We supply replacement hydraulic parts for backhoe loaders, and dealers keep asking for the main pump that feeds implements and steering.
We want our own load-sensing axial piston pump, 3,000 a year.

1. Deliver at least 120 l/min at 2,200 rpm, turning clockwise, into a circuit that works at 250 bar. It draws from an open tank with no boost pump.
2. The transmission can give it 300 N m at most.
3. It must make only the flow called for, not spill the rest. The machine's valves need the outlet held 21 to 24 bar above their load signal. The pressure ceiling must be settable from 200 to 250 bar. A fitter sets both on the machine with a gauge.
4. Steering shares this pump: geometric flow ripple below 2%.
5. Mounting is SAE J744 C, four bolts: pilot 127 x 12.7 mm, 14.3 mm slots on a 114.5 mm square. Shaft: 14 teeth, 12/24 pitch, 30 degrees, ending 56 mm from the flange.
6. Existing lines: suction SAE J518 code 61, 2 1/2 inch; pressure the same, 1 inch; case drain 7/8-14 UNF; load signal 7/16-20 UNF. The case sees up to 2 bar.
7. Room behind the mounting face: 290 mm deep, including any elbow that points rearward, and 210 by 235 mm across. Hoses may leave at the sides.
8. Dry mass 22 kg or less, since mechanics fit it from under the machine.
9. Mineral oil from -25 to 90 °C; mud and weather outside.
10. The shaft seal must be replaceable without opening the pump. It ships with every port closed.
11. Works cost of 650 euros or less. We are a hydraulics machine shop with a foundry nearby. We can pay for patterns, but not for permanent dies or a dedicated line, and one fitter builds each pump at a bench.

# The design

**Between the flow and the torque**

Flow sets the smallest pump and torque the largest. With 5% leakage, 120 l/min at 2,200 rpm needs 57 cm³ a turn. With 90% mechanical efficiency, 300 N m at 250 bar turns at most 2π × 300 × 0.9 / 25 = 68 cm³. I aim between them.

A bent-axis pump varies its flow by swinging barrel and ports together, so 250 bar oil has to cross a moving joint. A swashplate leaves the ports in a fixed cover, and only a plate moves. I take the swashplate.

Seven pistons would give a geometric ripple of 1 - cos(90°/7) = 2.5%, which fails the steering. Nine give 1.5%. Nine 19 mm pistons on a 74 mm circle, with the plate at 18°, have a stroke of 74 × tan 18° = 24 mm and displace 61 cm³. That is 135 l/min before leakage and about 128 after it.

One piston pushes 283.5 mm² × 25 MPa = 7.1 kN, and five push 35.4 kN. The tilt turns this into a side load of 35.4 × tan 18° = 11.5 kN on the shaft, in the plane of the pistons' balls. These loads size nearly everything else.

**Room behind the flange**

The cover's joint lies 166 mm behind the flange. A suction port facing rearward needs at least 40 mm of cover, then an elbow. Even a tight elbow of 63 mm bore takes 95 mm, and 166 + 40 + 95 = 301 mm exceeds the 290. So suction leaves at the side, with pressure opposite it.

The compensator holds two spools with their springs and adjusters, about 145 mm end to end. Standing out from its pad, 82 mm off the axis, it would make the pump 72 + 82 + 145 = 299 mm across. Laid along the shaft it keeps the pump to 210 mm.

For the housing I consider aluminium, because of the mass limit. But between 20 and 90 °C a 62 mm aluminium seat grows 0.05 mm more than the steel bearing cup in it, and the press fit is only 0.03 mm. The housing also carries the control bore at 250 bar. I choose ductile iron for housing and cover, and scoop out the housing's corners behind the mounting bolts. The control bore's 9 mm wall then bears 54 MPa of hoop stress, and by estimate 62 at its thinnest.

Four M14 screws hold the cover. The thrust sits 21 mm toward the pressure side, so the two screws there take 71% of it: 12.6 kN each, or 110 MPa. Tightened to 50 kN, which class 8.8 allows, they keep the joint closed.

**Carrying the rotating group**

The barrel floats on the shaft's spline. A sleeve carries that spline 5.5 mm past the plane of the balls, so the side load doesn't tip the barrel off its valve plate. Taper roller bearings 32007 and 30205 carry the shaft. With their pressure centres about 54 and 88 mm from the load, bending is 11.5 × 54 × 88 / 142 = 385 N m, or 141 MPa at the spline's 30.3 mm root. Torsion brings that to 165 MPa; with the spline's notches it must still be checked against the fatigue strength of case-hardened 16MnCr5.

Bronze bushes in the barrel would mean nine more pieces to press in and bore. Hardened pistons can run straight in GJS-600 iron, so the cost target rules the bushes out. The thinnest wall, 4 mm toward the spring's bore, bears 25 × 9.5 / 4 = 59 MPa.

One spring in the barrel does two jobs. It presses the barrel on the valve plate, and through three pins, a ball guide and a retainer it holds the bronze slippers down. It gives 790 N at full stroke and 860 at none, where the guide has moved 2.2 mm. I estimate that the slippers need 740 N.

With no boost pump, suction must be easy. The cover's suction window is 566 mm², so oil passes it at 4 m/s.

**Getting the plate back onto stroke**

The plate swings in two bought PTFE-lined shells of 47.5 mm radius. The pressure side's shell takes about 27 kN on 773 mm², a mean of 35 MPa against a rating of 140. A roller cradle would turn more easily, but costs more.

Friction is then the difficulty. At 250 bar and a coefficient of 0.06 it holds the plate with 35.4 × 0.06 × 47.5 = 101 N m. A spring on the 51 mm arm would need 2 kN to beat that alone, and a second piston would need its own bore and drillings. Instead I set the cradle's axis 7 mm off the shaft's, so the pistons' own thrust turns the plate toward full angle. Friction acts at an effective 0.06 × 47.5 = 2.9 mm, and at 4.8 mm if the coefficient reaches 0.1. Averaged over a turn, seven wins at any pressure. The bias spring only has to act at start-up, with 114 N.

To reduce flow, a 28 mm control piston pushes the arm through a ball-ended rod. At 250 bar it gives 15.4 kN on a lever of at least 48 mm, about 740 N m. Its plug stops the plate at full stroke, and two pins stop it at zero.

**Two settings, two spools**

Both spools are 6 mm across and open after 1 mm. The margin spring, 7.4 N/mm, is then compressed 9 mm: 66 N, or 23.5 bar. The cut-off spring, 83 N/mm, is compressed 8.5 mm: 708 N, or 250 bar. Each adjuster moves 2.5 mm out from there. The margin's also moves 1 mm in, which gives 17 to 26 bar. The same millimetre would take the cut-off to 280 bar, so a turned ring, 1 mm thick, lies under its screw and ends the range at 250: 177 to 250 bar. Springs differ, so on test the fitter turns the screw down on the ring, reads the gauge and changes the ring from outside, by 0.1 mm for every 2.9 bar. The rings are kept in steps of 0.05 mm. A plugged gauge port opens into the pressure duct.

**Making and building it**

At 3,000 a year, patterns pay and dies don't. Housing, cover, compensator body and swashplate are sand cast, with draft and about 2 to 4 mm of stock on the main cut faces. The housing's bearing seat, cradle and joint are cut in one set-up, which keeps them true to each other. The barrel is turned from cast bar, and its spline runs right through for the broach. Shaft, pistons and spools are turned, case-hardened and ground. Slippers are turned with a straight lip, then swaged over the balls.

Bearings, cradle shells, seals, screws, pins and standard plugs are bought.

The fitter works mostly from the open rear: front bearing, shells and stop pins, bias spring, swashplate, shaft. Push rod, control piston and plug enter from outside. Pistons, retainer and barrel are built as a group and slid on the spline. A shim under the rear cone, picked before the cover closes, sets the bearings' preload. The compensator is built separately and bolted on. The seal goes in from the front behind a circlip; its 32 mm track lets the shaft pass through the 35 mm front cone.

**Against the brief**

- Flow: 128 l/min turning clockwise, if my guess of 5% leakage holds. Above 11% it misses 120, so leakage must be measured at 250 bar. Suction from an open tank is to be tested.
- Pressure: the walls I have worked out bear 62 MPa at most, against ductile iron's yield of 220 or more; cover and compensator are still to be worked out, and proof-tested.
- Torque: at 250 bar, 244 N m ideal and about 270 with losses, within 300; to be tested. With the ceiling screwed up to 280 bar it would reach about 304, and the 250 bar circuit would be overloaded too, so the ring under the cut-off screw stops the setting at 250.
- Margin and ceiling: both ranges covered by calculation; the stability of the control is to be tested.
- Ripple: met geometrically, 1.5%.
- Mounting, shaft and lines: met, to the standards named: pilot 127 mm, bolt square 114.5, shaft end 56. The seal's 5 bar rating covers the case's 2.
- Room: met, 262 mm deep and 186 by 210 across, shipping covers included.
- Mass: missed, at 25 kg. This is the price of iron, and there is no lifting eye, so fitting needs a sling or a second pair of hands. Before release, housing and cover must lose 3 kg between them, with the thinner walls worked out at 250 bar. The model still has the heavier housing and cover.
- Temperature and weather: NBR seals, good from -30 to 100 °C, and paint; cold starts are to be tested.
- Seal change and closed ports: met. The seal comes out forward, and plugs or blanks close the ports.
- Cost: not costed; castings, bought parts and hours must be priced against the 650 euros before release. The unbushed barrel, the bought shells and the missing bias piston serve it.

Two margins are thin. The barrel spring has only about 6% over the estimated need at full stroke, so overspeed could lift the slippers. The full need must be worked out before release, and a stiffer spring fitted if it is higher. And the cradle shell's local peak may reach about 100 MPa, which an endurance run must confirm.

design.py (build123d, millimetres) builds the pieces and their assembly, and ends with product, the parts list, where each made piece names the folder of its shop programs. Its other words: bodies: what moves as one, the first standing still; joins: how the copies of a body hold; joints: a tree, each at 0 in the pose drawn; after: joints that move first; holds_by: the pair that keeps a setting, or hand, or load; flexible: thin and springy; stops: copies that meet at the end of a range; loops: pins that close a linkage; springs: their two ends; order: each copy with the way it comes from, and how far; show: about six seconds of the product at work; stands: false if it is held, hung or bolted down; mounted: what a wall, door or bench holds; comes_out: pulls right out; part_of: the larger machine; yearly: how many are made in a year; spec: the ratings, loads, sizes and flows of such a product; fills: oil, gas, sand, potting or vacuum in a vessel, not drawn; tolerances: datums, sizes and fits that matter, by piece. Part 1 of 2:

FILE: design.py
import math
from collections import namedtuple
from functools import cache

from build123d import *


# Mounting flange and drive, SAE J744 C with four bolts; z runs from the flange's face
FLANGE_HEIGHT = 261.8
FLANGE, FLANGE_T = 144, 18
PILOT_D, PILOT_H = 126.97, 12.7
BOLT_SQUARE, BOLT_SLOT, SLOT_END, SLOT_TIP_R = 114.5, 14.3, 92.5, 1  # the slots' tips are blunted, so far from the axis
SLOT_CHAMFER = 16  # across a slot's chamfer, under the bolt's head
SHAFT_END, SPLINE_START, SEAT_FILLET = 56, 22, 0.8
DRIVE_SPLINE, DRIVE_PLAY = (25.4 / 12, 14, 31.75, 25.8, 30), -0.05  # ANSI B92.1, 12/24 pitch: module, teeth, tip, root, pressure angle; off each tooth
STOCK, GRIP, PLAY, LEAD_IN = 2.5, 0.02, 0.03, 0.4  # on castings; of press fits; of pistons and ball joints; at the mouths of bores
EDGE_BREAK, EDGE_R = 0.5, 1.5  # on the castings' outer edges: where they are cut, and where they are left as cast

# Housing
JOINT_Z = -166
FOOT_X, FOOT_Y = 70, 71
SCOOP = [(35, 69), (38, 54), (54, 39), (66, 36)]  # one corner of the body: behind a mounting bolt,
WAIST = [(37, 69), (48, 61), (58, 52), (66, 43)]  # half way down,
FOOT = [(44, FOOT_Y), (58, 69), (67, 59), (FOOT_X, 44)]  # and round a cover screw
CORNER_BLENDS = (4, 5.5, 5.5, 4)
SCOOP_Z, FOOT_Z, FLARE_Z = (-36, -71), (-128, -152), (-27, -14)
FLARE = [(3, 0), (0.5, 0.5), (0.5, 0.5), (3, 3)]  # into the flange; it leaves room for a 27 mm washer
RIDGE_Y, RIDGE_HALF, RIDGE_Z, BOSS_R, BOSS_LEAN, BOSS_Z = -92, 18, (-1, -27), 23, 20, (-88, -140)
CONTROL = Pos(0, -91, -158) * Rot(-BOSS_LEAN, 0, 0)  # mouth of the control bore, z pointing in
DRAIN = Rot(0, 0, -45) * Pos(0, -74, -119) * Rot(90, 0, 0)
FILLER = Pos(0, -90, -41) * Rot(90, 0, 0)
SPOT_D, SPOT_CLEAR = 35, 12
PAD_X, PAD_Y, PAD_EDGE, PAD_TOP = 52, -82, 76, -88
CASE_R, CASE_FLOOR, FLOOR_Z = 58.5, -22.5, -21
ARM_ROOM_R, ARM_ROOM_END = 14.5, -104
SEAL_TRACK, SEAL_D, SEAL_W, SEAL_Z, FRONT_CUP_Z, THROAT_D = 32, 52, 7, 0, -7, 46
COVER_SCREWS = [(x, y) for x in (-50, 50) for y in (-55, 55)]
DOWELS = [(-36, -62), (62, 38)]

# O-ring ports: thread; mouth, depth and lean of the sealing cone; depth tapped; length of the stud; its neck; its ring
Port = namedtuple("Port", "d pitch mouth seat lean tapped stud neck neck_l ring")
UNF_7_8 = Port(22.23, 1.814, 23.95, 2.5, 15, 20.5, 12.7, 19.6, 3.2, (19.18, 2.46))  # SAE J1926 -10, case drain; tapped through
UNF_7_16 = Port(11.11, 1.27, 12.45, 2.4, 12, 11.5, 9.1, 9.25, 2.8, (8.92, 1.83))  # SAE J1926 -4, load signal
M10 = Port(10, 1, 11.1, 1.6, 12, 10, 9.5, 8.4, 2.2, (8.1, 1.6))  # ISO 6149, as are the next two
M16 = Port(16, 1.5, 17.8, 2.4, 15, 14, 13, 13.8, 3, (13.3, 2.2))
M22 = Port(22, 1.5, 23.8, 2.4, 15, 15.5, 15, 19.8, 3, (19.3, 2.2))
M24 = Port(24, 1.5, 25.8, 2.4, 15, 13.5, 12, 21.8, 3, (21.3, 2.2))  # the same form for the maker's own cap and plug
M30 = Port(30, 1.5, 31.8, 2.4, 15, 15.5, 14, 27.8, 3, (27.3, 2.2))

# Pilot oil ways
WAY_D, LONG_WAY_D, EXPANDER_D, EXPANDER_L = 4, 5, 7, 7.5
FEED_X, FEED_Y, FEED_Z = 36, -61.5, -13
SERVO_X, SERVO_Y, SERVO_Z = 44, -73, -144.5
PORT_PITCH = 9.5
P_Z, A_Z, B_Z, T_Z = (-105 - k * PORT_PITCH for k in range(4))
FACE_RING, FACE_SEAL, T_RISE = (5, 1.5), (8.2, 1.15), 10

# End cover; z runs from the joint
COVER_T, BLOCK_Z, BLOCK_HALF = 20, -52, 34.5
SUCTION_X, SUCTION_Z, SUCTION_D, SUCTION_BACK = -92, -39, 63, -74
SUCTION_BOLTS = (88.9, 50.8)  # SAE J518 code 61, 2 1/2 inch, M12
CROWN_X, CROWN_HALF, CROWN_H = -82, 20, 5  # carries the suction face past the joint, for the 84.1 head of the flange
PRESSURE_Z, PRESSURE_D = -29, 25
PRESSURE_BOLTS = (52.4, 26.2)  # SAE J518 code 61, 1 inch, M10
GAUGE_X = 50
BLANK_T, GASKET_T, GASKET_LAP = 3, 2, 2
CASE_RING, RING_GROOVE = (124, 2.5), (3.3, 1.95)
REAR_SEAT, KIDNEY_DEPTH = 10.5, 14
WINDOWS, WINDOW_DEPTH = [(180, 50), (0, 38)], 22  # middle and half angle where the kidneys open into their ducts

# Rotating group
PISTONS, BORE, PITCH_R, SWASH = 9, 19, 37, 18
BALLS_Z = -76  # where the plane of the pistons' balls crosses the shaft, at full angle
PLATE_T, PLATE_R, KIDNEY_W, KIDNEY_HALF, LAND = 6, 51, 8, 67, 2.25
PRESSURE_SLOTS, SLOT_HALF, NOTCH_ANGLE, PLATE_DRAINS = 5, 5, 12, 8
TIMING_Y = 47
BARREL_Z = JOINT_Z + PLATE_T
BARREL_R, BARREL_H, HUB_R, HUB_H, BORE_DEPTH, PORT_L = 51, 64, 25, 74, 56, 18.5
SLEEVE_R, SLEEVE_H = 20, 89.5  # it carries the spline up to the plane of the balls, so that their side load does not tip the barrel
SPRING_BORE, SPRING_ROOM, CLIP_Z = 47, 50, 3.5
BARREL_SPLINE, HUB_SPLINE, SPLINE_PLAY = (1.5, 22, 34.5, 30.3, 25), (1.5, 22, 35.2, 31.5, 25), 0.1
HUB_SPLINE_Z = (-93, -62)
HOLD_R, HOLD_D, HOLD_L, PIN_D = 21.7, 3, 30, 4
BALL_R, PISTON_NECK_R, PISTON_L = 7, 4.5, 62
SOLE_Z, SOLE_R, NECK_R, SHOULDER_Z, LIP_Z = 10, 12, 8.5, 6.3, -3
GUIDE_R, GUIDE_Z, GUIDE_SKIRT = 23.5, (-6, 12.5), 14.5
RETAINER_R, RETAINER_Z, RETAINER_PITCH_R, RETAINER_HOLE = 51, (2.5, 6.25, 9.3), 38, 21

# Swashplate and control
SWASH_R, SWASH_Y, SWASH_HALF, SWASH_BACK, SWASH_HOLE, COLLAR_D = 55, -4, 49.5, 30, 46, 41
CRADLE_Y = -7  # off the shaft's axis: the pistons' thrust turns the plate onto stroke, against the cradle's friction
GUIDE_DROP = -2 * CRADLE_Y * math.tan(math.radians(SWASH / 2))  # from full angle to none
CRADLE_Z, JOURNAL = BALLS_Z - GUIDE_DROP / 2, (CRADLE_Y, GUIDE_DROP / 2)  # the same axis in the housing, and in the plate
CRADLE_R, SHELL_T, SHELL_W, SHELL_X = 47.5, 2.5, 15, 39.5  # the section of a wrapped bush 95 x 100 x 15, ISO 3547
SHELL_ARC, SHELL_PIN = (-38, 28), 16  # degrees from the shaft's direction; the thrust leans from 0 to -18
SADDLE_X, SADDLE_Y, RIB_X = 31.5, (-38.5, 17), 27
JOURNAL_X = SADDLE_X - 0.15
UPRIGHT = Rot(-SWASH, 0, 0)  # the shaft's direction, seen from the plate at full angle
SOCKET, SOCKET_FACE = Pos(0, -59, 14) * Rot(150, 0, 0), 3.5
BIAS_Y, BIAS_SEAT, BIAS_TOP, ARM_R, SPIGOT = -58, 8, -12.5, 11.5, (14, 4)
BIAS_WASHER = (16, 22, 1.5)  # DIN 988; it rocks on the arm, and keeps the spring's end square as the plate swings
STOP_PINS, STOP_Z = [(-19, -40), (19, -40)], BALLS_Z - GUIDE_DROP + SWASH_BACK
CONTROL_D, CONTROL_L, CONTROL_BALL, CONTROL_STROKE, ROD_R = 28, 44, 15, 16.5, 6

# Compensator; z runs from the caps' face, y from the cut-off spool
VALVE_Y, VALVE_Z = -98, -175
VALVE_HALF, VALVE_OUT, VALVE_H, SPOOL_GAP, VALVE_FOOT = 11, -39, 95, 27.5, PAD_Y - VALVE_Y
EARS = [(x, z) for x in (-17, 17) for z in (44, 80)]
EAR_R, EAR_Y = 7, -5
SIGNAL_Z, SIGNAL_X, SIGNAL_R = 20, (-22, 18), (11, 9.5)
VALVE_STEP, VALVE_NOTCH, VALVE_CHAMFER = 83.5, 75, 6.3
SPOOL_D, STEM_D, SPOOL_L, SPOOL_LAP = 6, 4, 62, 1
CUTOFF = dict(port=M24, y=0, drop=0, flats=27, round=30, length=37.5, bore=18, seat=20.5, ring=(15.5, 1.5))
MARGIN = dict(port=M16, y=-SPOOL_GAP, drop=PORT_PITCH, flats=19, round=21, length=28, bore=10, seat=12, ring=(7.5, 1.5))
SEAT_Z, SEAT_T, SPOOL_TRAVEL, VENT_D = 24.5, 4, 2 * SPOOL_LAP, 1.5
ADJUSTER_D, ADJUSTER_PITCH, ADJUSTER_L, ADJUSTER_DOG = 8, 1.25, 25, (5.5, 4.25)
ADJUSTER_TIP, ADJUSTER_STOP, CAP_WALL, PLUNGER_Z = 13, 14, 16, 18.5  # from the cap's end: the screw bottoms before the spring closes
PLUNGER_T, PLUNGER_PIN = 5.5, 4
CUTOFF_STOP = (PLUNGER_PIN + 0.3, 6.5, ADJUSTER_STOP - ADJUSTER_TIP)  # ring round the plunger's pin: inside, outside, thickness; it stops the screw at 250 bar

# Springs: wire, outside, active coils, free length, fitted length
BARREL_SPRING = (5, 45, 3, 61.5, 37.75)
BIAS_SPRING = (2.6, 22, 9.5, 71, BIAS_TOP - BALLS_Z - BIAS_SEAT - BIAS_WASHER[2])
CUTOFF_SPRING = (3.4, 17, 6.5, 45.5, SEAT_Z + CUTOFF["length"] - PLUNGER_Z - PLUNGER_T)
MARGIN_SPRING = (1.3, 9.2, 8, 27, SEAT_Z - PORT_PITCH + MARGIN["length"] - PLUNGER_Z - PLUNGER_T)

# Bought bearings: bore, outside, width, cone, cup, roller, rollers, raceway angle, roller angle, apex, roller's place
FRONT_BEARING = (35, 62, 18, 18, 14, 5.7, 22, 17, 15.2, -78, 89.5)
REAR_BEARING = (25, 52, 16.25, 15, 13, 6.3, 16, 14, 12, -82, 92.3)
FRONT_RELIEF, REAR_RELIEF = (55, 4), (45, 2.5)  # room behind the cups, for the cages and a puller's claws
OIL_NOTCH, OIL_GROOVE = 10, (4, 3)  # they let the case's oil in behind the cups
SHIM = (REAR_BEARING[0], 35, 1)
FRONT_CONE_Z = FRONT_CUP_Z - FRONT_BEARING[2]
REAR_CUP_Z = JOINT_Z - REAR_SEAT
REAR_CONE_Z = REAR_CUP_Z + REAR_BEARING[2]
FRONT_SEAT_D, REAR_SEAT_D = FRONT_BEARING[1] - 0.03, REAR_BEARING[1] - 0.03  # N7
REAR_JOURNAL = REAR_BEARING[0] + GRIP / 2  # k5: a light fit, as the cone is drawn off to change its shim

UP = (Align.CENTER, Align.CENTER, Align.MIN)
FLIP = Rot(180, 0, 0)
FACING = {"+X": Rot(0, 90, 0), "-X": Rot(0, -90, 0), "-Y": Rot(90, 0, 0), "+Y": Rot(-90, 0, 0), "-Z": FLIP}


def polar(r, angle):
    return r * math.cos(math.radians(angle)), r * math.sin(math.radians(angle))


def on_ball(r, z):
    return math.sqrt(r * r - z * z), z


def turned(profile):
    """A closed profile of (r, z) about z; a third number is the radius of the arc that ends there."""
    with BuildPart() as piece:
        with BuildSketch(Plane.XZ):
            with BuildLine():
                for a, b in zip(profile, profile[1:] + profile[:1]):
                    RadiusArc(a[:2], b[:2], b[2]) if len(b) > 2 else Line(a[:2], b)
            make_face()
        revolve(axis=Axis.Z)
    return piece.part


def cut(places, steps, point=False, clear=0, lead=0):
    """Stepped holes of (diameter, depth), down from each place; clear carries the mouth outward, and lead chamfers it."""
    profile, z = [(0, clear), *[(steps[0][0] / 2 + lead, 0)] * bool(lead)], clear - lead
    for d, depth in steps:
        profile += [(d / 2, z), (d / 2, -depth)]
        z = -depth
    tool = turned(profile + [(0, z - point * d / 2 * math.tan(math.radians(20)))])
    with Locations(*places):
        add(tool, mode=Mode.SUBTRACT)


def tapped(d, pitch, depth):
    return [(d, depth), (round(d - pitch, 1), round(depth + 1.6 * pitch, 1))]


def port(size, depth):
    """Thread and tap hole of a port."""
    return [(size.d, size.tapped), (round(size.d - size.pitch, 1), depth)]


def cut_port(places, size, depth, point=False):
    """A port with its sealing cone."""
    r = size.mouth / 2 - size.seat * math.tan(math.radians(size.lean))
    cut(places, port(size, depth), point)
    with Locations(*places):
        add(turned([(0, 0), (size.mouth / 2, 0), (r, -size.seat), (0, -size.seat - r)]), mode=Mode.SUBTRACT)


def outline(corners):
    """A face from (x, y, radius) corners."""
    with BuildSketch() as face:
        Polygon(*[c[:2] for c in corners], align=None)
        for x, y, r in corners:
            if r:
                fillet(face.vertices().sort_by_distance((x, y, 0))[0], r)
    return face.sketch


def both_sides(half):
    return half + [(-c[0], *c[1:]) for c in reversed(half) if c[0]]


def rim(part, place):
    """The longest outline of the faces that lie in a place's plane."""
    faces = part.faces().filter_by(Plane(place)).filter_by(lambda f: abs(Plane(place).to_local_coords(f.center()).Z) < 0.01)
    return faces.wires().sort_by(SortBy.LENGTH)[-1].edges()


def flank(spline, r, play=0):
    """Half the angle of an involute tooth at radius r."""
    module, teeth, angle = *spline[:2], math.radians(spline[4])
    pressure = math.acos(module * teeth / 2 * math.cos(angle) / r)
    return math.degrees((math.pi / 2 + play / module) / teeth + math.tan(angle) - angle - math.tan(pressure) + pressure)


def spline_points(spline, play=0):
    teeth, tip, root = spline[1:4]
    radii = [root / 2, (root + tip) / 4, tip / 2]
    tooth = [(r, -flank(spline, r, play)) for r in radii] + [(tip / 2, 0)] + [(r, flank(spline, r, play)) for r in reversed(radii)] + [(root / 2, 180 / teeth)]
    return [polar(r, a + 360 * k / teeth) for k in range(teeth) for r, a in tooth]


@cache
def spline_face(spline, play=0):
    points = spline_points(spline, play)
    with BuildSketch() as face:
        with BuildLine():
            for k in range(0, len(points), 2):
                ThreePointArc(points[k], points[k + 1], points[(k + 2) % len(points)])
        make_face()
    return face.sketch


def ramp(z, start, end):
    return min(max((z - start) / (end - start), 0), 1)


def ease(z, start, end):
    t = ramp(z, start, end)
    return t * t * (3 - 2 * t)


def body_section(z):
    """The housing's outline at z: corners scooped for the bolts and swelling to the cover screws; the ridge grows into the control boss."""
    key, share = (SCOOP, 1 - ramp(z, *SCOOP_Z) ** 2) if z > FOOT_Z[0] else (FOOT, ease(z, *FOOT_Z))
    flare, risen, grown = ease(z, *FLARE_Z), ease(z, *RIDGE_Z), ease(z, *BOSS_Z)
    corner = [(a + (c - a) * share + dx * flare, b + (d - b) * share + dy * flare, s) for (a, b), (c, d), (dx, dy), s in zip(WAIST, key, FLARE, CORNER_BLENDS)]
    crest = CONTROL.position.Y - BOSS_R / math.cos(math.radians(BOSS_LEAN)) + (z - CONTROL.position.Z) * math.tan(math.radians(BOSS_LEAN))
    half, back = RIDGE_HALF + (BOSS_R - RIDGE_HALF) * grown, corner[0][1] + 0.6
    tip = (crest + RIDGE_Y - math.hypot(crest - RIDGE_Y, 3)) / 2 * risen - (back + 1) * (1 - risen)
    right = [(0, tip - 0.3, 0.4), (half, tip + 0.2, 2 + 3 * risen + (BOSS_R - 6) * grown), (half + 7 - 5 * risen, -back, 3 + 4 * risen), *[(x, -y, s) for x, y, s in corner], *corner[::-1], (0, back + 0.4, 1)]
    points = [(Vector(x, y, z), s) for x, y, s in both_sides(right)]
    blends = [(p + (a - p).normalized() * s, p, p + (b - p).normalized() * s) for (a, _), (p, s), (b, _) in zip(points[-1:] + points, points, points[1:] + points[:1])]
    return Wire([e for a, b in zip(blends, blends[1:] + blends[:1]) for e in (Edge.make_bezier(*a, weights=[1, 0.75, 1]), Edge.make_line(a[2], b[0]))])


@cache
def housing_casting():
    """Solid, with its stock; parted at x = 0."""
    top, bottom, lean = -4, JOINT_Z - 2 * STOCK, FLANGE / 2 * math.tan(math.radians(1))
    with BuildPart() as casting:
        add(Solid.make_loft([body_section(top + (bottom - top) * k / 30) for k in range(31)]))
        with BuildSketch(Plane.YZ):  # flange
            add(outline(both_sides([(FLANGE / 2 + lean / 2, -FLANGE_T - lean / 2, 3), (FLANGE / 2 + lean / 2, STOCK + lean, 0)])))
        extrude(amount=FLANGE / 2, both=True, taper=1)
        with Locations((0, 0, STOCK - 1)):
            Cylinder(PILOT_D / 2 + STOCK, PILOT_H + 4, align=UP)
        with BuildSketch(Plane.YZ.offset(10)):  # compensator pad
            add(outline([(PAD_Y - STOCK - lean, bottom - 1, 0), (-50, bottom - 1, 0), (-50, PAD_TOP + lean, 4), (PAD_Y - STOCK - lean, PAD_TOP + lean, 2)]))
        extrude(amount=PAD_EDGE - 10, taper=1)
        with BuildSketch(Plane.YZ):  # draft of both ends
            with Locations((0, (PILOT_H + JOINT_Z) / 2)):
                Rectangle(2 * FLANGE, PILOT_H - JOINT_Z + 2 * (STOCK + lean))
        extrude(amount=PAD_EDGE + 1, both=True, taper=1, mode=Mode.INTERSECT)
        lower = [rim(casting.part, Pos(x * FLANGE / 2, 0) * FACING["+X"]).sort_by(Axis.Z)[0] for x in (-1, 1)]
        fillet([*lower, *rim(casting.part, Pos(PAD_EDGE, 0) * FACING["+X"])], EDGE_R)
    return casting.part


@cache
def housing_core(prints=0):
    with BuildPart() as core:
        with Locations((0, 0, JOINT_Z - 2 * STOCK - prints)):
            Cylinder(CASE_R, CASE_FLOOR - JOINT_Z + 2 * STOCK + prints, align=UP)
        fillet(core.edges().sort_by(Axis.Z)[-1], 4)
        with BuildSketch(Plane.YZ.offset(SADDLE_X - 2)):  # saddles of the cradle
            with Locations((SADDLE_Y[0], CRADLE_Z)):
                Rectangle(SADDLE_Y[1] - SADDLE_Y[0], -CRADLE_Z, align=Align.MIN)
            with Locations((CRADLE_Y, CRADLE_Z)):
                Circle(CRADLE_R, mode=Mode.SUBTRACT)
        saddle = extrude(amount=CASE_R, mode=Mode.SUBTRACT)
        mirror(saddle, Plane.YZ, mode=Mode.SUBTRACT)
        with BuildSketch(Plane.XY.offset(ARM_ROOM_END)):  # room for the swashplate's arm
            with Locations((0, BIAS_Y + 3)):
                SlotCenterToCenter(10, 2 * ARM_ROOM_R, rotation=90)
        extrude(amount=CASE_FLOOR - 5 - ARM_ROOM_END)
        with Locations((0, BIAS_Y, CASE_FLOOR - 6)):  # pocket of the bias spring
            Cone(ARM_ROOM_R - 1, BIAS_SPRING[1] / 2 + 1, BIAS_TOP - CASE_FLOOR + 6, align=UP)
        with Locations((0, 0, CASE_FLOOR - 1)):
            Cylinder(FRONT_BEARING[1] / 2 - 3, FRONT_CUP_Z - CASE_FLOOR - 1.5, align=UP)
            Cylinder(THROAT_D / 2 - 3, PILOT_H + STOCK - CASE_FLOOR + 2 + prints, align=UP)
    return core.part


def way(depth):
    """A pilot drilling, 14 diameters deep at most, whose mouth takes an expander plug."""
    return [(EXPANDER_D, EXPANDER_L), (max(LONG_WAY_D, math.ceil(depth / 14)), depth)]


HOUSING_WAYS = [  # mouth, depth
    (Pos(PAD_EDGE - 1, FEED_Y, P_Z) * FACING["+X"], PAD_EDGE - FEED_X),  # outlet pressure, across to the pad
    (Pos(PAD_EDGE - 1, SERVO_Y, A_Z) * FACING["+X"], PAD_EDGE - SERVO_X),  # control pressure: across,
    (Pos(SERVO_X, SERVO_Y, JOINT_Z) * FLIP, A_Z - JOINT_Z + 3.5),  # down,
    (Pos(PAD_EDGE - 1, SERVO_Y, SERVO_Z) * FACING["+X"], PAD_EDGE - 1),  # and under the control piston
]
WAY_MOUTHS, WAY_SINK = [place * Pos(0, 0, 1) for place, _ in HOUSING_WAYS if place.position.X > PAD_X], 2  # countersunk down to their plugs
PAD = Pos(PAD_X, PAD_Y, 0) * FACING["-Y"]
SHELLS = [Pos(x * SHELL_X, CRADLE_Y, CRADLE_Z) for x in (-1, 1)]
SHELL_PINS, PIN_DEPTH = [at * Rot(-SHELL_PIN, 0, 0) * Pos(0, 0, CRADLE_R + SHELL_T) * FLIP for at in SHELLS], 8.2  # the pins are driven home
SCREW_HOLES = ([Pos(x, y, JOINT_Z) * FLIP for x, y in COVER_SCREWS], tapped(14, 2, 23))  # their floors are flat: one lies under the drain's spot face
HOUSING_HOLES = [  # places, steps
    *[([place], way(depth)) for place, depth in HOUSING_WAYS],
    ([Pos(FEED_X, FEED_Y, JOINT_Z) * FLIP], [(LONG_WAY_D, P_Z - JOINT_Z + 3.5)]),
    ([PAD * Pos(0, P_Z)], [(WAY_D, FEED_Y - PAD_Y)]),
    ([PAD * Pos(0, A_Z)], [(WAY_D, SERVO_Y - PAD_Y)]),
    ([PAD * Pos(0, T_Z) * Rot(T_RISE, 0, 0)], [(LONG_WAY_D, 63)]),  # to the case, rising over a cover screw
    ([PAD * Pos(x, z + VALVE_Z) for x, z in EARS], tapped(6, 1, 10.5)),
    ([Pos(x, y, JOINT_Z) * FLIP for x, y in DOWELS], [(6.08, 11)]),
    ([Pos(x, y, FLOOR_Z) * FLIP for x, y in STOP_PINS], [(8 - GRIP, 40 + STOP_Z - FLOOR_Z)]),
    (SHELL_PINS, [(PIN_D, PIN_DEPTH)]),
]
HOUSING_PORTS = [(DRAIN, UNF_7_8, 24), (FILLER, M22, 22), (CONTROL * FLIP, M30, 20)]  # place, size, depth drilled
SEAL_BORE = [(SEAL_D / 2 + 0.75, PILOT_H), (SEAL_D / 2 + 0.25, PILOT_H - 1), (SEAL_D / 2 + 0.25, SEAL_Z + SEAL_W), (SEAL_D / 2, SEAL_Z + SEAL_W - 1),  # the seal passes the groove untouched
             (SEAL_D / 2, SEAL_Z), (THROAT_D / 2, SEAL_Z), (THROAT_D / 2, FRONT_CUP_Z - 4)]
RELIEF_DEPTH = FRONT_CUP_Z + FRONT_RELIEF[1] - FLOOR_Z
FRONT_SEAT = [(Pos(0, y, FLOOR_Z) * FLIP, d, depth) for y, d, depth in  # oil notch, lead-in, seat, relief
              ((1 - FRONT_BEARING[1] / 2, OIL_NOTCH, RELIEF_DEPTH), (0, FRONT_BEARING[1] + LEAD_IN, 1), (0, FRONT_SEAT_D, FRONT_CUP_Z - FLOOR_Z), (0, FRONT_RELIEF[0], RELIEF_DEPTH))]
FLOOR_POCKET = [(x * SADDLE_X, y * 50, 11) for x, y in ((1, 1), (-1, 1), (-1, -1), (1, -1))]
SHELL_SEATS = [(SHELL_X + SHELL_W / 2 + 0.5, SADDLE_Y[0] - 0.5, SADDLE_Y[1] + 0.5), (SWASH_HALF + 1, -33, SADDLE_Y[1] + 0.5)]  # to x, from y, to y; the second is room for the plate
CONTROL_DEPTH, CLIP_GROOVE, BOSS_FACE_HALF, PAD_START = 85, (55, 2.15), 38, 26
FLANGE_SLOT = both_sides([(BOLT_SLOT / 2, BOLT_SQUARE / math.sqrt(2) - BOLT_SLOT / 2, BOLT_SLOT / 2 - 0.01), (BOLT_SLOT / 2, SLOT_END, SLOT_TIP_R), (20, SLOT_END, 0), (20, SLOT_END + 30, 0)])
JOINT, PAD_STEP = Pos(0, 0, JOINT_Z) * FLIP, Pos(PAD_START, 0) * FACING["+X"]


def housing_rims(part):
    """The edges of each cut face that a hand meets."""
    pad = [e for e in rim(part, PAD) if e.center().X > BOSS_FACE_HALF + 1 and e.center().Z > JOINT_Z + 1]
    return {"flange": rim(part, Pos()), "joint": [e for e in rim(part, JOINT) if abs(e.center().X) > BOSS_FACE_HALF + 1 or e.center().Y > 0],
            "pad": [*pad, rim(part, PAD_STEP).sort_by(Axis.Y)[0]], "boss": rim(part, CONTROL).filter_by(GeomType.BSPLINE)}


def spot_rim(part, place):
    """Where the wall of a spot face comes out of the casting."""
    points = [(e, Plane(place).to_local_coords(e @ 0.5)) for e in part.edges().filter_by(GeomType.BSPLINE)]
    return [e for e, p in points if abs(math.hypot(p.X, p.Y) - SPOT_D / 2) < 0.01 and 0.01 < p.Z < SPOT_CLEAR]


@cache
def make_housing():
    with BuildPart() as housing:
        add(housing_casting())
        add(housing_core(), mode=Mode.SUBTRACT)
        add(turned([(0, PILOT_H), (PILOT_D / 2 - 1, PILOT_H), (PILOT_D / 2, PILOT_H - 1), (PILOT_D / 2, 0), (FLANGE, 0), (FLANGE, 20), (0, 20)]), mode=Mode.SUBTRACT)
        with BuildSketch(Plane.XY.offset(1)):
            with PolarLocations(0, 4, 45):
                add(outline(FLANGE_SLOT))
        extrude(amount=-FLANGE_T - 3, mode=Mode.SUBTRACT)
        with BuildSketch(Plane.XY.offset(-FLANGE_T)):
            with PolarLocations(BOLT_SQUARE / math.sqrt(2), 4, 45):
                SlotCenterPoint((10, 0), (0, 0), SLOT_CHAMFER)
        extrude(amount=2, taper=45, mode=Mode.SUBTRACT)
        split(bisect_by=Plane.XY.offset(JOINT_Z))
        with Locations(CONTROL):
            Box(2 * BOSS_FACE_HALF, 80, 30, align=(Align.CENTER, Align.CENTER, Align.MAX), mode=Mode.SUBTRACT)
        with Locations((PAD_START, PAD_Y, PAD_TOP + 5)):
            Box(60, 10, 100, align=(Align.MIN, Align.MAX, Align.MAX), mode=Mode.SUBTRACT)
        drafted = rim(housing.part, Pos()).filter_by(GeomType.BSPLINE)
        chamfer([e for edges in housing_rims(housing.part).values() for e in edges if e not in drafted], EDGE_BREAK)
        for edge in drafted:  # the flange's sides, which meet at the parting
            with Locations(Plane(edge @ 0.5, x_dir=edge % 0.5, z_dir=(0, 0, 1))):
                Box(edge.length + 2, *[EDGE_BREAK * math.sqrt(2)] * 2, rotation=(45, 0, 0), mode=Mode.SUBTRACT)
        with BuildSketch(Plane.XY.offset(FLOOR_Z)):
            add(outline(FLOOR_POCKET))
        extrude(amount=-40, mode=Mode.SUBTRACT)
        for half, low, high in SHELL_SEATS:
            with BuildSketch(Plane.YZ):
                with Locations((CRADLE_Y, CRADLE_Z)):
                    Circle(CRADLE_R + SHELL_T)
                with Locations((low, CRADLE_Z)):
                    Rectangle(high - low, -CRADLE_Z, align=Align.MIN, mode=Mode.INTERSECT)
            extrude(amount=half, both=True, mode=Mode.SUBTRACT)
        add(turned([(0, PILOT_H), *SEAL_BORE, (0, SEAL_BORE[-1][1])]), mode=Mode.SUBTRACT)
        cut([Pos(0, 0, SEAL_Z + SEAL_W) * FLIP], [CLIP_GROOVE])
        for place, d, depth in FRONT_SEAT:
            cut([place], [(d, depth)])
        cut([DRAIN, FILLER], [(SPOT_D, 0)], clear=SPOT_CLEAR)
        chamfer([e for place in (DRAIN, FILLER) for e in spot_rim(housing.part, place)], EDGE_BREAK)
        cut(WAY_MOUTHS, [(LONG_WAY_D, WAY_SINK + 1)], lead=WAY_SINK)
        cut([CONTROL * FLIP], [(CONTROL_D, CONTROL_DEPTH)])
        for places, steps in (*HOUSING_HOLES, SCREW_HOLES):
            cut(places, steps, clear=0.5)
        for place, size, depth in HOUSING_PORTS:
            cut_port([place], size, depth)
    return housing.part


def flange_holes(bolts):
    return [(x * bolts[0] / 2, y * bolts[1] / 2) for x, y in ((1, 1), (-1, -1), (-1, 1), (1, -1))]


def duct_section(x, half, bottom, keel):
    """It blends into the flange."""
    blend = -COVER_T - 1.6
    return Plane.YZ.offset(x) * outline(both_sides([(0, bottom - keel, 0), (half, bottom, 5), (half, blend, 5), (half + 5.5, blend, 0), (half + 5.5, -5, 0)]))


@cache
def cover_casting():
    """Solid, with its stock; parted at y = 0."""
    front, back, top, under = SUCTION_X - STOCK - 1, FOOT_X + STOCK + 1, STOCK + 1, -COVER_T - 3
    with BuildPart() as casting:
        with BuildSketch(Plane.XZ):  # flange and suction pad
            add(outline([(front, top, 0), (front, -100, 0), (SUCTION_BACK + 1, -100, 0), (SUCTION_BACK + 1, under, 3), (back, under, 0), (back, top, 0)]))
        extrude(amount=FOOT_Y + 1, both=True, taper=1)
        with BuildSketch(Plane.XZ):  # crown
            Polygon((front, 0), (CROWN_X + STOCK, 0), (CROWN_X + STOCK, CROWN_H + 0.5), (front, CROWN_H + 0.5), align=None)
        extrude(amount=CROWN_HALF + STOCK, both=True, taper=1)
        with BuildSketch(Plane.YZ):
            add(outline(both_sides([(0, -97, 40), (80, -77, 0), (80, 10, 0)])))
        extrude(amount=-front + 1, both=True, mode=Mode.INTERSECT)
        with BuildSketch():
            side = [(front - 2, 58.5, 0), (-56, FOOT_Y - 1, 20), *[(x, y, 12) for x, y in FOOT], (back + 1, BLOCK_HALF, 0)]
            add(outline([(x, -y, r) for x, y, r in side] + side[::-1]))
        extrude(amount=110, both=True, mode=Mode.INTERSECT)
        fillet([e for e in casting.edges().filter_by(GeomType.LINE) if e.center().Z < -70 and abs(e.center().Y) > 50], 6)
        behind = casting.edges().filter_by(lambda e: e.bounding_box().min.X > SUCTION_BACK - 1 and e.bounding_box().max.Z < -COVER_T)
        fillet([e for e in behind if abs(e.center().Y) > FOOT[-1][1] - 5 or e.center().Z < BLOCK_Z], EDGE_R)
        ducts = [(SUCTION_BACK - 2, 58, -80, 15), (-62, 43, -85, 4), (-19, 38, BLOCK_Z - 1, 1.4), (-6, BLOCK_HALF, BLOCK_Z + 0.5, 1.2), (back, BLOCK_HALF, BLOCK_Z + 0.5, 1.2)]
        loft([duct_section(*row) for row in ducts], ruled=True)
        add(GAUGE * turned([(0, -6), (SPOT_D / 2 + 1.5, -6), (SPOT_D / 2, 1.8), (0, 2.2)]))
        with BuildSketch():  # draft of the pressure face
            Polygon((back - 0.1, 0), (back - 1.6, 80), (back + 5, 80), (back + 5, -80), (back - 1.6, -80), align=None)
        extrude(amount=110, both=True, mode=Mode.SUBTRACT)
    return casting.part


SUCTION = Pos(SUCTION_X, 0, SUCTION_Z) * Rot(0, -90, 0) * Rot(0, 0, 90)
PRESSURE = Pos(FOOT_X, 0, PRESSURE_Z) * Rot(0, 90, 0) * Rot(0, 0, 90)
GAUGE = Pos(GAUGE_X, 0, BLOCK_Z - 1.5) * FLIP
FEED = Pos(FEED_X, -FOOT_Y + 1.5, FEED_Z) * FACING["-Y"]
SCREW_HOLE, SCREW_SEAT, FEED_SPOT, GAUGE_DEPTH = 15.5, 24, 14, 24
OPEN_SEATS = [Pos(x, y, -COVER_T) * FLIP for x, y in COVER_SCREWS if x > 0]  # the suction pad shields the other two
SEAT_WALL, FEED_WALL = 1.5, 1  # of the spot faces, below their broken rims
REAR_NOTCH, OIL_GROOVE_END = Pos(0, 1 - REAR_BEARING[1] / 2), Pos(0, -PLATE_R - 4)


@cache
def cover_core(mouth, d, length, width, height, rise, prints=0):
    """A port, which widens under its kidney and keeps clear of the rear bearing."""
    with BuildPart() as core:
        for depth, wide, high, up in ((-5 - prints, d, d, 0), (10, d, d, 0), (length, width, height, rise)):
            with BuildSketch(Plane(mouth * Pos(0, up, -depth))):
                Ellipse(wide / 2, high / 2)
        loft(ruled=True)
        with Locations((0, 0, -REAR_SEAT - REAR_RELIEF[1] - 8)):
            Cylinder(REAR_BEARING[1] / 2 + 6.5, 30, align=UP, mode=Mode.SUBTRACT)
    return core.part


COVER_CORES = [(SUCTION, SUCTION_D, 75, 64, 38, -14), (PRESSURE, PRESSURE_D, 46, 50, 34, 5)]


def kidney(middle, half, width=KIDNEY_W):
    with BuildSketch() as slot:
        SlotArc(Edge.make_three_point_arc(*[polar(PITCH_R, middle + k * half) for k in (-1, 0, 1)]), width)
    return slot.sketch


GROOVE_R = sum(CASE_RING) / 2
COVER_HOLES = {
    "dowels": ([Pos(x, y) for x, y in DOWELS], [(6 - GRIP, 11)]),
    "timing pin": ([Pos(0, TIMING_Y)], [(PIN_D, 7.5)]),
    "feed": ([Pos(FEED_X, FEED_Y)], [FACE_SEAL, (WAY_D, 1 - FEED_Z)]),
    "cross feed": ([FEED], way(56)),
    "suction": ([SUCTION * Pos(at) for at in flange_holes(SUCTION_BOLTS)], tapped(12, 1.75, 18)),
    "pressure": ([PRESSURE * Pos(at) for at in flange_holes(PRESSURE_BOLTS)], tapped(10, 1.5, 15)),
}


def cover_rims(part):
    """The edges of each cut face that a hand meets."""
    return {"joint": [e for e in rim(part, Pos()) if abs(e.center().Y) > FOOT[-1][1]], "suction": rim(part, SUCTION),
            "pressure": [e for e in rim(part, PRESSURE) if abs(e.center().Y) < BLOCK_HALF + EDGE_BREAK / 2]}


@cache
def make_end_cover():
    with BuildPart() as cover:
        add(cover_casting())
        add([cover_core(*core) for core in COVER_CORES], mode=Mode.SUBTRACT)
        with BuildSketch():  # joint face
            Rectangle(250, 200)
            with Locations((CROWN_X, 0)):
                Rectangle(30, 2 * CROWN_HALF, align=(Align.MAX, Align.CENTER), mode=Mode.SUBTRACT)
        extrude(amount=10, mode=Mode.SUBTRACT)
        split(bisect_by=Plane.YZ.offset(SUCTION_X))
        split(bisect_by=Plane.YZ.offset(FOOT_X), keep=Keep.BOTTOM)
        chamfer([e for edges in cover_rims(cover.part).values() for e in edges], EDGE_BREAK)
        with BuildSketch():
            add([kidney(side, KIDNEY_HALF) for side in (0, 180)])
        extrude(amount=-KIDNEY_DEPTH, mode=Mode.SUBTRACT)
        with BuildSketch():
            add([kidney(*window) for window in WINDOWS])
        extrude(amount=-WINDOW_DEPTH, mode=Mode.SUBTRACT)
        with BuildSketch():
            SlotArc(Edge.make_line(REAR_NOTCH.position, OIL_GROOVE_END.position), OIL_GROOVE[0])
        extrude(amount=-OIL_GROOVE[1], mode=Mode.SUBTRACT)
        with BuildSketch():
            Circle(GROOVE_R + RING_GROOVE[0] / 2)
            Circle(GROOVE_R - RING_GROOVE[0] / 2, mode=Mode.SUBTRACT)
        extrude(amount=-RING_GROOVE[1], mode=Mode.SUBTRACT)
        cut([Pos()], [(REAR_SEAT_D, REAR_SEAT), (REAR_RELIEF[0], REAR_SEAT + REAR_RELIEF[1])], lead=LEAD_IN)
        cut([REAR_NOTCH], [(OIL_NOTCH, REAR_SEAT + REAR_RELIEF[1])])
        cut([Pos(x, y, -COVER_T) * FLIP for x, y in COVER_SCREWS], [(SCREW_SEAT, 0), (SCREW_HOLE, COVER_T)], clear=70)
        cut([GAUGE], [(SPOT_D + 3, 0)], clear=5)
        chamfer(rim(cover.part, GAUGE), EDGE_BREAK)
        cut_port([GAUGE], UNF_7_8, GAUGE_DEPTH, point=True)
        for places, d, wall in ((OPEN_SEATS, SCREW_SEAT, SEAT_WALL), ([FEED], FEED_SPOT, FEED_WALL)):
            cut([place * Pos(0, 0, wall + 1) for place in places], [(d, wall + 1)], lead=1)
        for places, steps in COVER_HOLES.values():
            cut(places, steps, point=True)
    return cover.part


def blank_outline(bolts, ear, beside, crown, crown_r):
    """Round ears at the bolts, and a crown over the port."""
    x, y = bolts[0] / 2 + ear, bolts[1] / 2 + beside
    return both_sides([(0, -crown, crown_r), (x, -y, ear), (x, y, ear), (0, crown, crown_r)])


# Shipping covers: they hold no pressure, and come off when the pump is piped up
SUCTION_BLANK = (blank_outline(SUCTION_BOLTS, 17, 12, 58, 50), SUCTION_BOLTS, 13.5)
PRESSURE_BLANK = (blank_outline(PRESSURE_BOLTS, 11, 10.5, 26.5, 30), PRESSURE_BOLTS, 11)


def blank(corners, bolts, hole, thickness, opening=0):
    with BuildPart() as plate:
        with BuildSketch():
            add(outline(corners))
            with Locations(*flange_holes(bolts)):
                Circle(hole / 2, mode=Mode.SUBTRACT)
            if opening:
                Circle(opening / 2, mode=Mode.SUBTRACT)
        extrude(amount=thickness)
    return plate.part


def make_suction_blank():
    return blank(*SUCTION_BLANK, BLANK_T)


def make_suction_gasket():
    return blank(*SUCTION_BLANK, GASKET_T, SUCTION_D + GASKET_LAP)


def make_pressure_blank():
    return blank(*PRESSURE_BLANK, BLANK_T)


def make_pressure_gasket():
    return blank(*PRESSURE_BLANK, GASKET_T, PRESSURE_D + GASKET_LAP)


TRACK_END = SEAL_Z - 3


def shaft_profile(stock=0):
    """From the drive end; the necks let the cutters run out, and the front cone passes the seal's track untouched."""
    tip, root, neck, undercut = DRIVE_SPLINE[2] / 2, DRIVE_SPLINE[3] / 2 - 0.15, 15, REAR_BEARING[0] / 2 - 0.5
    track, front, rear = SEAL_TRACK / 2 + stock, (FRONT_BEARING[0] + GRIP) / 2 + stock, REAR_JOURNAL / 2 + stock
    (low, high), hub, shoulder, end = HUB_SPLINE_Z, BARREL_SPLINE[2] / 2, REAR_CONE_Z + SHIM[2], REAR_CUP_Z + 1
    return [(0, SHAFT_END), (tip - 2, SHAFT_END), (tip, SHAFT_END - 2), (tip, SPLINE_START + 4), (root, SPLINE_START), (root, 13), (track - 0.8, 9.5), (track, 8),
            (track, TRACK_END), (front - 0.5, TRACK_END - 1.5), (front, FRONT_CUP_Z + 1),
            (front, FRONT_CONE_Z + SEAT_FILLET), (front + SEAT_FILLET, FRONT_CONE_Z, -SEAT_FILLET), (COLLAR_D / 2, FRONT_CONE_Z), (COLLAR_D / 2, FRONT_CONE_Z - 5),
            (neck, FRONT_CONE_Z - 15), (neck, high + 4), (hub, high), (hub, low + 3), (neck, low - 1), (neck, shoulder),
            (undercut + 0.5, shoulder), (undercut, shoulder - 0.5, -0.5), (rear, shoulder - 3), (rear, end + 1.5), (rear - 1, end), (0, end)]


SHAFT_SPLINES = [(DRIVE_SPLINE, DRIVE_PLAY, SPLINE_START, SHAFT_END), (BARREL_SPLINE, 0, HUB_SPLINE_Z[0] - 2, HUB_SPLINE_Z[1] + 5)]


def make_shaft():
    with BuildPart() as shaft:
        add(turned(shaft_profile()))
        for spline, play, low, high in SHAFT_SPLINES:
            with BuildSketch(Plane.XY.offset(low)):
                Circle(spline[2] / 2 + 1)
                add(spline_face((*spline[:2], spline[2] + 0.4, *spline[3:]), play), mode=Mode.SUBTRACT)
            extrude(amount=high - low, mode=Mode.SUBTRACT)
    return shaft.part


PISTON_ANGLES = [90 + 360 * k / PISTONS for k in range(PISTONS)]
HOLD_DOWN = [polar(HOLD_R, 90 + 120 * k) for k in range(3)]
BARREL_GROOVE = (49.5, 1.85)
BARREL_OUTSIDE = [(SLEEVE_R - 0.5, SLEEVE_H), (SLEEVE_R, SLEEVE_H - 0.5), (SLEEVE_R, HUB_H + 0.9), (SLEEVE_R + 0.9, HUB_H, -0.9), (HUB_R - 1, HUB_H), (HUB_R, HUB_H - 1),
                  (HUB_R, BARREL_H + 0.9), (HUB_R + 0.9, BARREL_H, -0.9), (BARREL_R - 1, BARREL_H), (BARREL_R, BARREL_H - 1), (BARREL_R, 1), (BARREL_R - 1, 0)]


def make_barrel():
    with BuildPart() as barrel:
        add(turned([(0, SLEEVE_H), *BARREL_OUTSIDE, (0, 0)]))
        cut([FLIP], [(SPRING_BORE, SPRING_ROOM)])
        cut([Pos(0, 0, CLIP_Z) * FLIP], [BARREL_GROOVE])
        with BuildSketch():
            add(spline_face(HUB_SPLINE, SPLINE_PLAY))
            with Locations(*HOLD_DOWN):
                Circle(HOLD_D / 2 + 0.1)
        extrude(amount=SLEEVE_H, mode=Mode.SUBTRACT)
        cut([Pos(*polar(PITCH_R, a), BARREL_H) for a in PISTON_ANGLES], [(BORE, BORE_DEPTH)], lead=LEAD_IN)
        with BuildSketch():
            with PolarLocations(PITCH_R, PISTONS, PISTON_ANGLES[0]):
                SlotOverall(PORT_L, KIDNEY_W, rotation=90)
        extrude(amount=BARREL_H - BORE_DEPTH + 1, mode=Mode.SUBTRACT)
    return barrel.part


PISTON_HOLLOW, PISTON_WAY, NECK_FILLET = (11, 44), 2, 2


def piston_profile(stock=0):
    r, ball, neck = (BORE - PLAY) / 2 + stock, BALL_R - PLAY + stock, PISTON_NECK_R
    top = math.sqrt(BALL_R**2 - 2**2)
    waist = Vector(neck + NECK_FILLET, -math.sqrt((ball + NECK_FILLET) ** 2 - (neck + NECK_FILLET) ** 2))
    join, leave = waist * ball / (ball + NECK_FILLET), waist + polar(NECK_FILLET, 230)
    return [(0, top), on_ball(ball, top), (join.X, join.Y, ball), (leave.X, leave.Y, -NECK_FILLET), (r - 1.5, -10), (r, -12), (r, 0.6 - PISTON_L), (r - 0.6, -PISTON_L), (0, -PISTON_L)]


def make_piston():
    with BuildPart() as piston:
        add(turned(piston_profile()))
        cut([Pos(0, 0, -PISTON_L) * FLIP], [PISTON_HOLLOW], point=True)
        Cylinder(PISTON_WAY / 2, PISTON_L, mode=Mode.SUBTRACT)
    return piston.part


SOLE_POCKET, SLIPPER_WAY = (14, 0.6), 1.5


def slipper(lip):
    with BuildPart() as shoe:
        add(turned([(0, SOLE_Z), (SOLE_R, SOLE_Z), (SOLE_R, SHOULDER_Z), (NECK_R, SHOULDER_Z), (NECK_R, 0), *lip, (0, BALL_R, -BALL_R)]))
        cut([Pos(0, 0, SOLE_Z)], [SOLE_POCKET, (SLIPPER_WAY, SOLE_Z)])
    return shoe.part


def make_slipper():
    """As swaged over the piston's ball."""
    return slipper([(NECK_R - 0.8, LIP_Z, NECK_R), on_ball(BALL_R, LIP_Z), (BALL_R, 0, -BALL_R)])


def retainer_profile():
    low, high, collar = RETAINER_Z
    seat = GUIDE_R + 0.05
    return [on_ball(seat, collar), (GUIDE_R + 0.9, collar), (GUIDE_R + 0.9, high), (RETAINER_R, high), (RETAINER_R, low), on_ball(seat, low), (*on_ball(seat, collar - 0.5), -seat)]


def make_retainer():
    with BuildPart() as retainer:
        add(turned(retainer_profile()))
        with PolarLocations(RETAINER_PITCH_R, PISTONS, PISTON_ANGLES[0]):
            Cylinder(RETAINER_HOLE / 2, 30, mode=Mode.SUBTRACT)
    return retainer.part


GUIDE_BORE = (2 * SLEEVE_R + 0.4, GUIDE_SKIRT)


def make_ball_guide():
    low, high = GUIDE_Z
    with BuildPart() as guide:
        add(turned([(0, high), on_ball(GUIDE_R, high), (*on_ball(GUIDE_R, low), GUIDE_R), (0, low)]))
        cut([Pos(0, 0, low) * FLIP], [GUIDE_BORE])
        extrude(spline_face(HUB_SPLINE, SPLINE_PLAY), amount=GUIDE_R, both=True, mode=Mode.SUBTRACT)
    return guide.part


LANDS = (PITCH_R - KIDNEY_W / 2 - LAND, PITCH_R + KIDNEY_W / 2 + LAND)
PLATE_BORE, RELIEF, RELIEF_W, NOTCH_W, NOTCH_DEPTH = REAR_BEARING[1] + 0.1, 0.5, 2, 1.5, 1
SLOT_STEP = 2 * (KIDNEY_HALF - SLOT_HALF) / (PRESSURE_SLOTS - 1)
KIDNEYS = [(180, KIDNEY_HALF), *[(k * SLOT_STEP + SLOT_HALF - KIDNEY_HALF, SLOT_HALF) for k in range(PRESSURE_SLOTS)]]
NOTCHES = [(side + KIDNEY_HALF + NOTCH_ANGLE / 2, NOTCH_ANGLE / 2) for side in (0, 180)]  # where the ports arrive, turning clockwise
TIMING_HOLE = (PIN_D + 0.2, 4.2)

def make_valve_plate():
    with BuildPart() as plate:
        Cylinder(PLATE_R, PLATE_T, align=UP)
        cut([Pos(0, 0, PLATE_T), FLIP], [(2 * LANDS[0], RELIEF), (PLATE_BORE, PLATE_T)])
        with BuildSketch(Plane.XY.offset(PLATE_T), Plane(FLIP)):  # narrow, drained lands on both faces: the oil lifts neither barrel nor plate
            Circle(LANDS[1] + RELIEF_W)
            with PolarLocations(PLATE_R - 3, PLATE_DRAINS, 180 / PLATE_DRAINS):
                Rectangle(8, RELIEF_W)
            Circle(LANDS[1], mode=Mode.SUBTRACT)
        extrude(amount=-RELIEF, mode=Mode.SUBTRACT)
        with BuildSketch(Plane.XY.offset(PLATE_T)):
            add([kidney(*notch, NOTCH_W) for notch in NOTCHES])
        extrude(amount=-NOTCH_DEPTH, mode=Mode.SUBTRACT)
        with BuildSketch():
            add([kidney(*slot) for slot in KIDNEYS])
        extrude(amount=PLATE_T, mode=Mode.SUBTRACT)
        cut([Pos(0, TIMING_Y) * FLIP], [TIMING_HOLE], point=True)
    return plate.part


SWASH_PARTING, BIAS = SOLE_Z - STOCK, UPRIGHT * Pos(0, BIAS_Y, BIAS_SEAT)
SEAT_FLATS = {"inner": (BIAS, ARM_R + 2, SPIGOT[0] / 2), "outer": (Pos(BIAS.position), ARM_R + 1.5, SPIGOT[0] / 2 - 0.25)}  # place and radii: square to the spring at full stroke, and at none
CRADLE_FEED, FEED_JET, FEED_BORE = Pos(SHELL_X, CRADLE_Y, SOLE_Z) * FLIP, (1.5, 8), 3  # each slipper that passes sends oil to the pressure side's journal
CRADLE_GROOVE, GROOVE_ARC, GROOVE_CUTTER = (2, 0.8), (-11, 4), 20


@cache
def swash_casting():
    """With its stock; parted at the running face."""
    with BuildPart() as casting:
        with BuildSketch(Plane.YZ):  # journals, with the ribs that guide them sideways
            with Locations(JOURNAL):
                Circle(CRADLE_R + 4)
            split(bisect_by=Plane.XZ.offset(-SWASH_BACK), keep=Keep.BOTTOM)
        extrude(amount=SWASH_R + 2, both=True)
        with BuildSketch(Plane.XZ):
            add(outline(both_sides([(RIB_X - 0.5, SWASH_BACK + STOCK, 0), (RIB_X + 0.5, CRADLE_R + 10, 0)])))
        extrude(amount=SWASH_R + 5, both=True, mode=Mode.SUBTRACT)
        with Locations((0, 0, SWASH_PARTING)):
            Cylinder(SWASH_R + 5, SWASH_BACK + STOCK - SWASH_PARTING, align=UP)
        with Locations((0, SWASH_Y, SWASH_PARTING)):
            Cone(SWASH_R + 0.5, SWASH_R - 1, 50, align=UP, mode=Mode.INTERSECT)
        with Locations((0, 0, SWASH_PARTING)):
            Cone(SWASH_HOLE / 2 - 4, SWASH_HOLE / 2 - 2, 50, align=UP, mode=Mode.SUBTRACT)
        with BuildSketch(Plane.XZ):  # sides
            add(outline(both_sides([(SWASH_HALF + 3.5, 0, 0), (SWASH_HALF + 2, 60, 0)])))
        extrude(amount=100, both=True, mode=Mode.INTERSECT)
        with Locations(UPRIGHT):  # clear of the case's cast wall at full angle
            Cylinder(CASE_R - 2.5, 200, mode=Mode.INTERSECT)
        with BuildSketch(Plane(BIAS).offset(SPIGOT[1] + 1)):  # arm
            with Locations((0, 8)):
                SlotCenterToCenter(16, 2 * ARM_R - 1, rotation=90)
        extrude(amount=-32, taper=-1.5)
        split(bisect_by=Plane.XY.offset(SWASH_PARTING))
    return casting.part


def make_swashplate():
    with BuildPart() as plate:
        add(swash_casting())
        split(bisect_by=Plane.XY.offset(SOLE_Z))
        with Locations((0, 0, SWASH_BACK)):
            Box(2 * RIB_X - 2, 150, 20, align=UP, mode=Mode.SUBTRACT)
        with BuildSketch(Plane.YZ.offset(JOURNAL_X)):
            Rectangle(120, 120)
            with Locations(JOURNAL):
                Circle(CRADLE_R, mode=Mode.SUBTRACT)
        journal = extrude(amount=25, mode=Mode.SUBTRACT)
        mirror(journal, Plane.YZ, mode=Mode.SUBTRACT)
        Box(2 * SWASH_HALF, 200, 200, mode=Mode.INTERSECT)
        cut([Pos(0, 0, SWASH_BACK)], [(SWASH_HOLE, SWASH_BACK)])
        cut([UPRIGHT], [(COLLAR_D + 1, 0)], clear=50)
        for place, outside, inside in SEAT_FLATS.values():  # they meet in the ridge that the bias spring's washer rocks on
            with BuildSketch(Plane(place)):
                Circle(outside)
                Circle(inside, mode=Mode.SUBTRACT)
            extrude(amount=20, mode=Mode.SUBTRACT)
        with Locations(SOCKET):  # its cone leads the push rod in
            add(turned([(0, 20), (25, 20), (25, SOCKET_FACE), (ROD_R + SOCKET_FACE, SOCKET_FACE), (ROD_R, 0), (0, -ROD_R, ROD_R)]), mode=Mode.SUBTRACT)
        with BuildSketch(Plane.YZ.offset(SHELL_X)):
            with Locations(JOURNAL):
                SlotArc(Edge.make_circle(CRADLE_R - CRADLE_GROOVE[1] + GROOVE_CUTTER / 2, Plane.XY, 90 - GROOVE_ARC[1], 90 - GROOVE_ARC[0]), GROOVE_CUTTER)
        extrude(amount=CRADLE_GROOVE[0] / 2, both=True, mode=Mode.SUBTRACT)
        cut([CRADLE_FEED], [FEED_JET])
        cut([CRADLE_FEED * FLIP * Pos(0, 0, FEED_JET[1] - 1)], [(FEED_BORE, 0)], point=True, clear=CRADLE_R)
    return plate.part


CONTROL_GROOVES, CONTROL_CUP = (11, 17, 23), 12.5  # the cup keeps the rod pointing at its socket


def control_profile(stock=0):
    r = (CONTROL_D - PLAY) / 2 + stock
    return [(0, CONTROL_L), (r - 0.6, CONTROL_L), (r, CONTROL_L - 0.6), (r, 6.6), (r - 0.6, 6), (8, 6), (7, 5, -1), (7, 0.5), (6.5, 0), (0, 0)]


def make_control_piston():
    with BuildPart() as piston:
        add(turned(control_profile()))
        cut([Pos(0, 0, CONTROL_L)], [(CONTROL_CUP, CONTROL_L - CONTROL_BALL)])
        with Locations((0, 0, CONTROL_BALL)):
            Sphere(ROD_R, mode=Mode.SUBTRACT)
        for z in CONTROL_GROOVES:  # they centre it on its oil film
            add(turned([(CONTROL_D / 2 - 0.6, z), (CONTROL_D, z), (CONTROL_D, z + 1), (CONTROL_D / 2 - 0.6, z + 1)]), mode=Mode.SUBTRACT)
    return piston.part


def plug_profile(size, head, high, edge):
    r, neck, end = size.d / 2, size.neck / 2, -size.stud
    return [(0, high), (head / 2 - edge, high), (head / 2, high - min(2 * edge, high - 1)), (head / 2, 0), (neck, 0), (neck, -size.neck_l), (r, -size.neck_l),
            (r, end + size.pitch / 2), (r - size.pitch / 2, end), (0, end)]


CONTROL_HEAD, CONTROL_KEY = (34, 6, 2.5), (12.1, 8, 1)  # across, high, taper; flats, depth, corners


def make_control_plug():
    """Its end is the stop for full stroke."""
    flats, depth, corner = CONTROL_KEY
    with BuildPart() as piece:
        add(turned(plug_profile(M30, *CONTROL_HEAD)))
        with BuildSketch(Plane.XY.offset(CONTROL_HEAD[1])) as key:
            RegularPolygon(flats / 2, 6, major_radius=False)
            fillet(key.vertices(), corner)  # round corners
        extrude(amount=-depth, mode=Mode.SUBTRACT)
    return piece.part


TILTED = Pos(0, 0, BALLS_Z) * Rot(SWASH, 0, 0)
CONTROL_PISTON = CONTROL * Pos(0, 0, M30.stud)
ROD_FOOT, ROD_HEAD = (CONTROL_PISTON * Pos(0, 0, CONTROL_BALL)).position, (TILTED * SOCKET).position
ROD_L, ROD_SHANK = round((ROD_HEAD - ROD_FOOT).length, 1), 4.75


def rod_profile(stock=0):
    ball, end = ROD_R - PLAY + stock, ROD_R - 0.25
    flat, neck = on_ball(ball, end)[0], on_ball(ball, ROD_SHANK)[0]
    return [(0, ROD_L + end), (flat, ROD_L + end), (ROD_SHANK, ROD_L - neck, ball), (ROD_SHANK, neck), (flat, -end, ball), (0, -end)]


def make_push_rod():
    return turned(rod_profile())


def valve_ears(foot):
    with BuildPart() as ears:
        with BuildSketch(Plane.YZ):
            with Locations((EAR_Y - 2.2, 0)):
                Rectangle(foot - EAR_Y + 2.2, 2 * EAR_R, align=(Align.MIN, Align.CENTER))
        extrude(amount=EARS[-1][0] + EAR_R, both=True, taper=1.2)
        with BuildSketch(Plane.XZ):
            SlotCenterToCenter(2 * EARS[-1][0] - 0.4, 2 * EAR_R + 0.2)
        extrude(amount=foot + 1, both=True, mode=Mode.INTERSECT)
    return ears.part
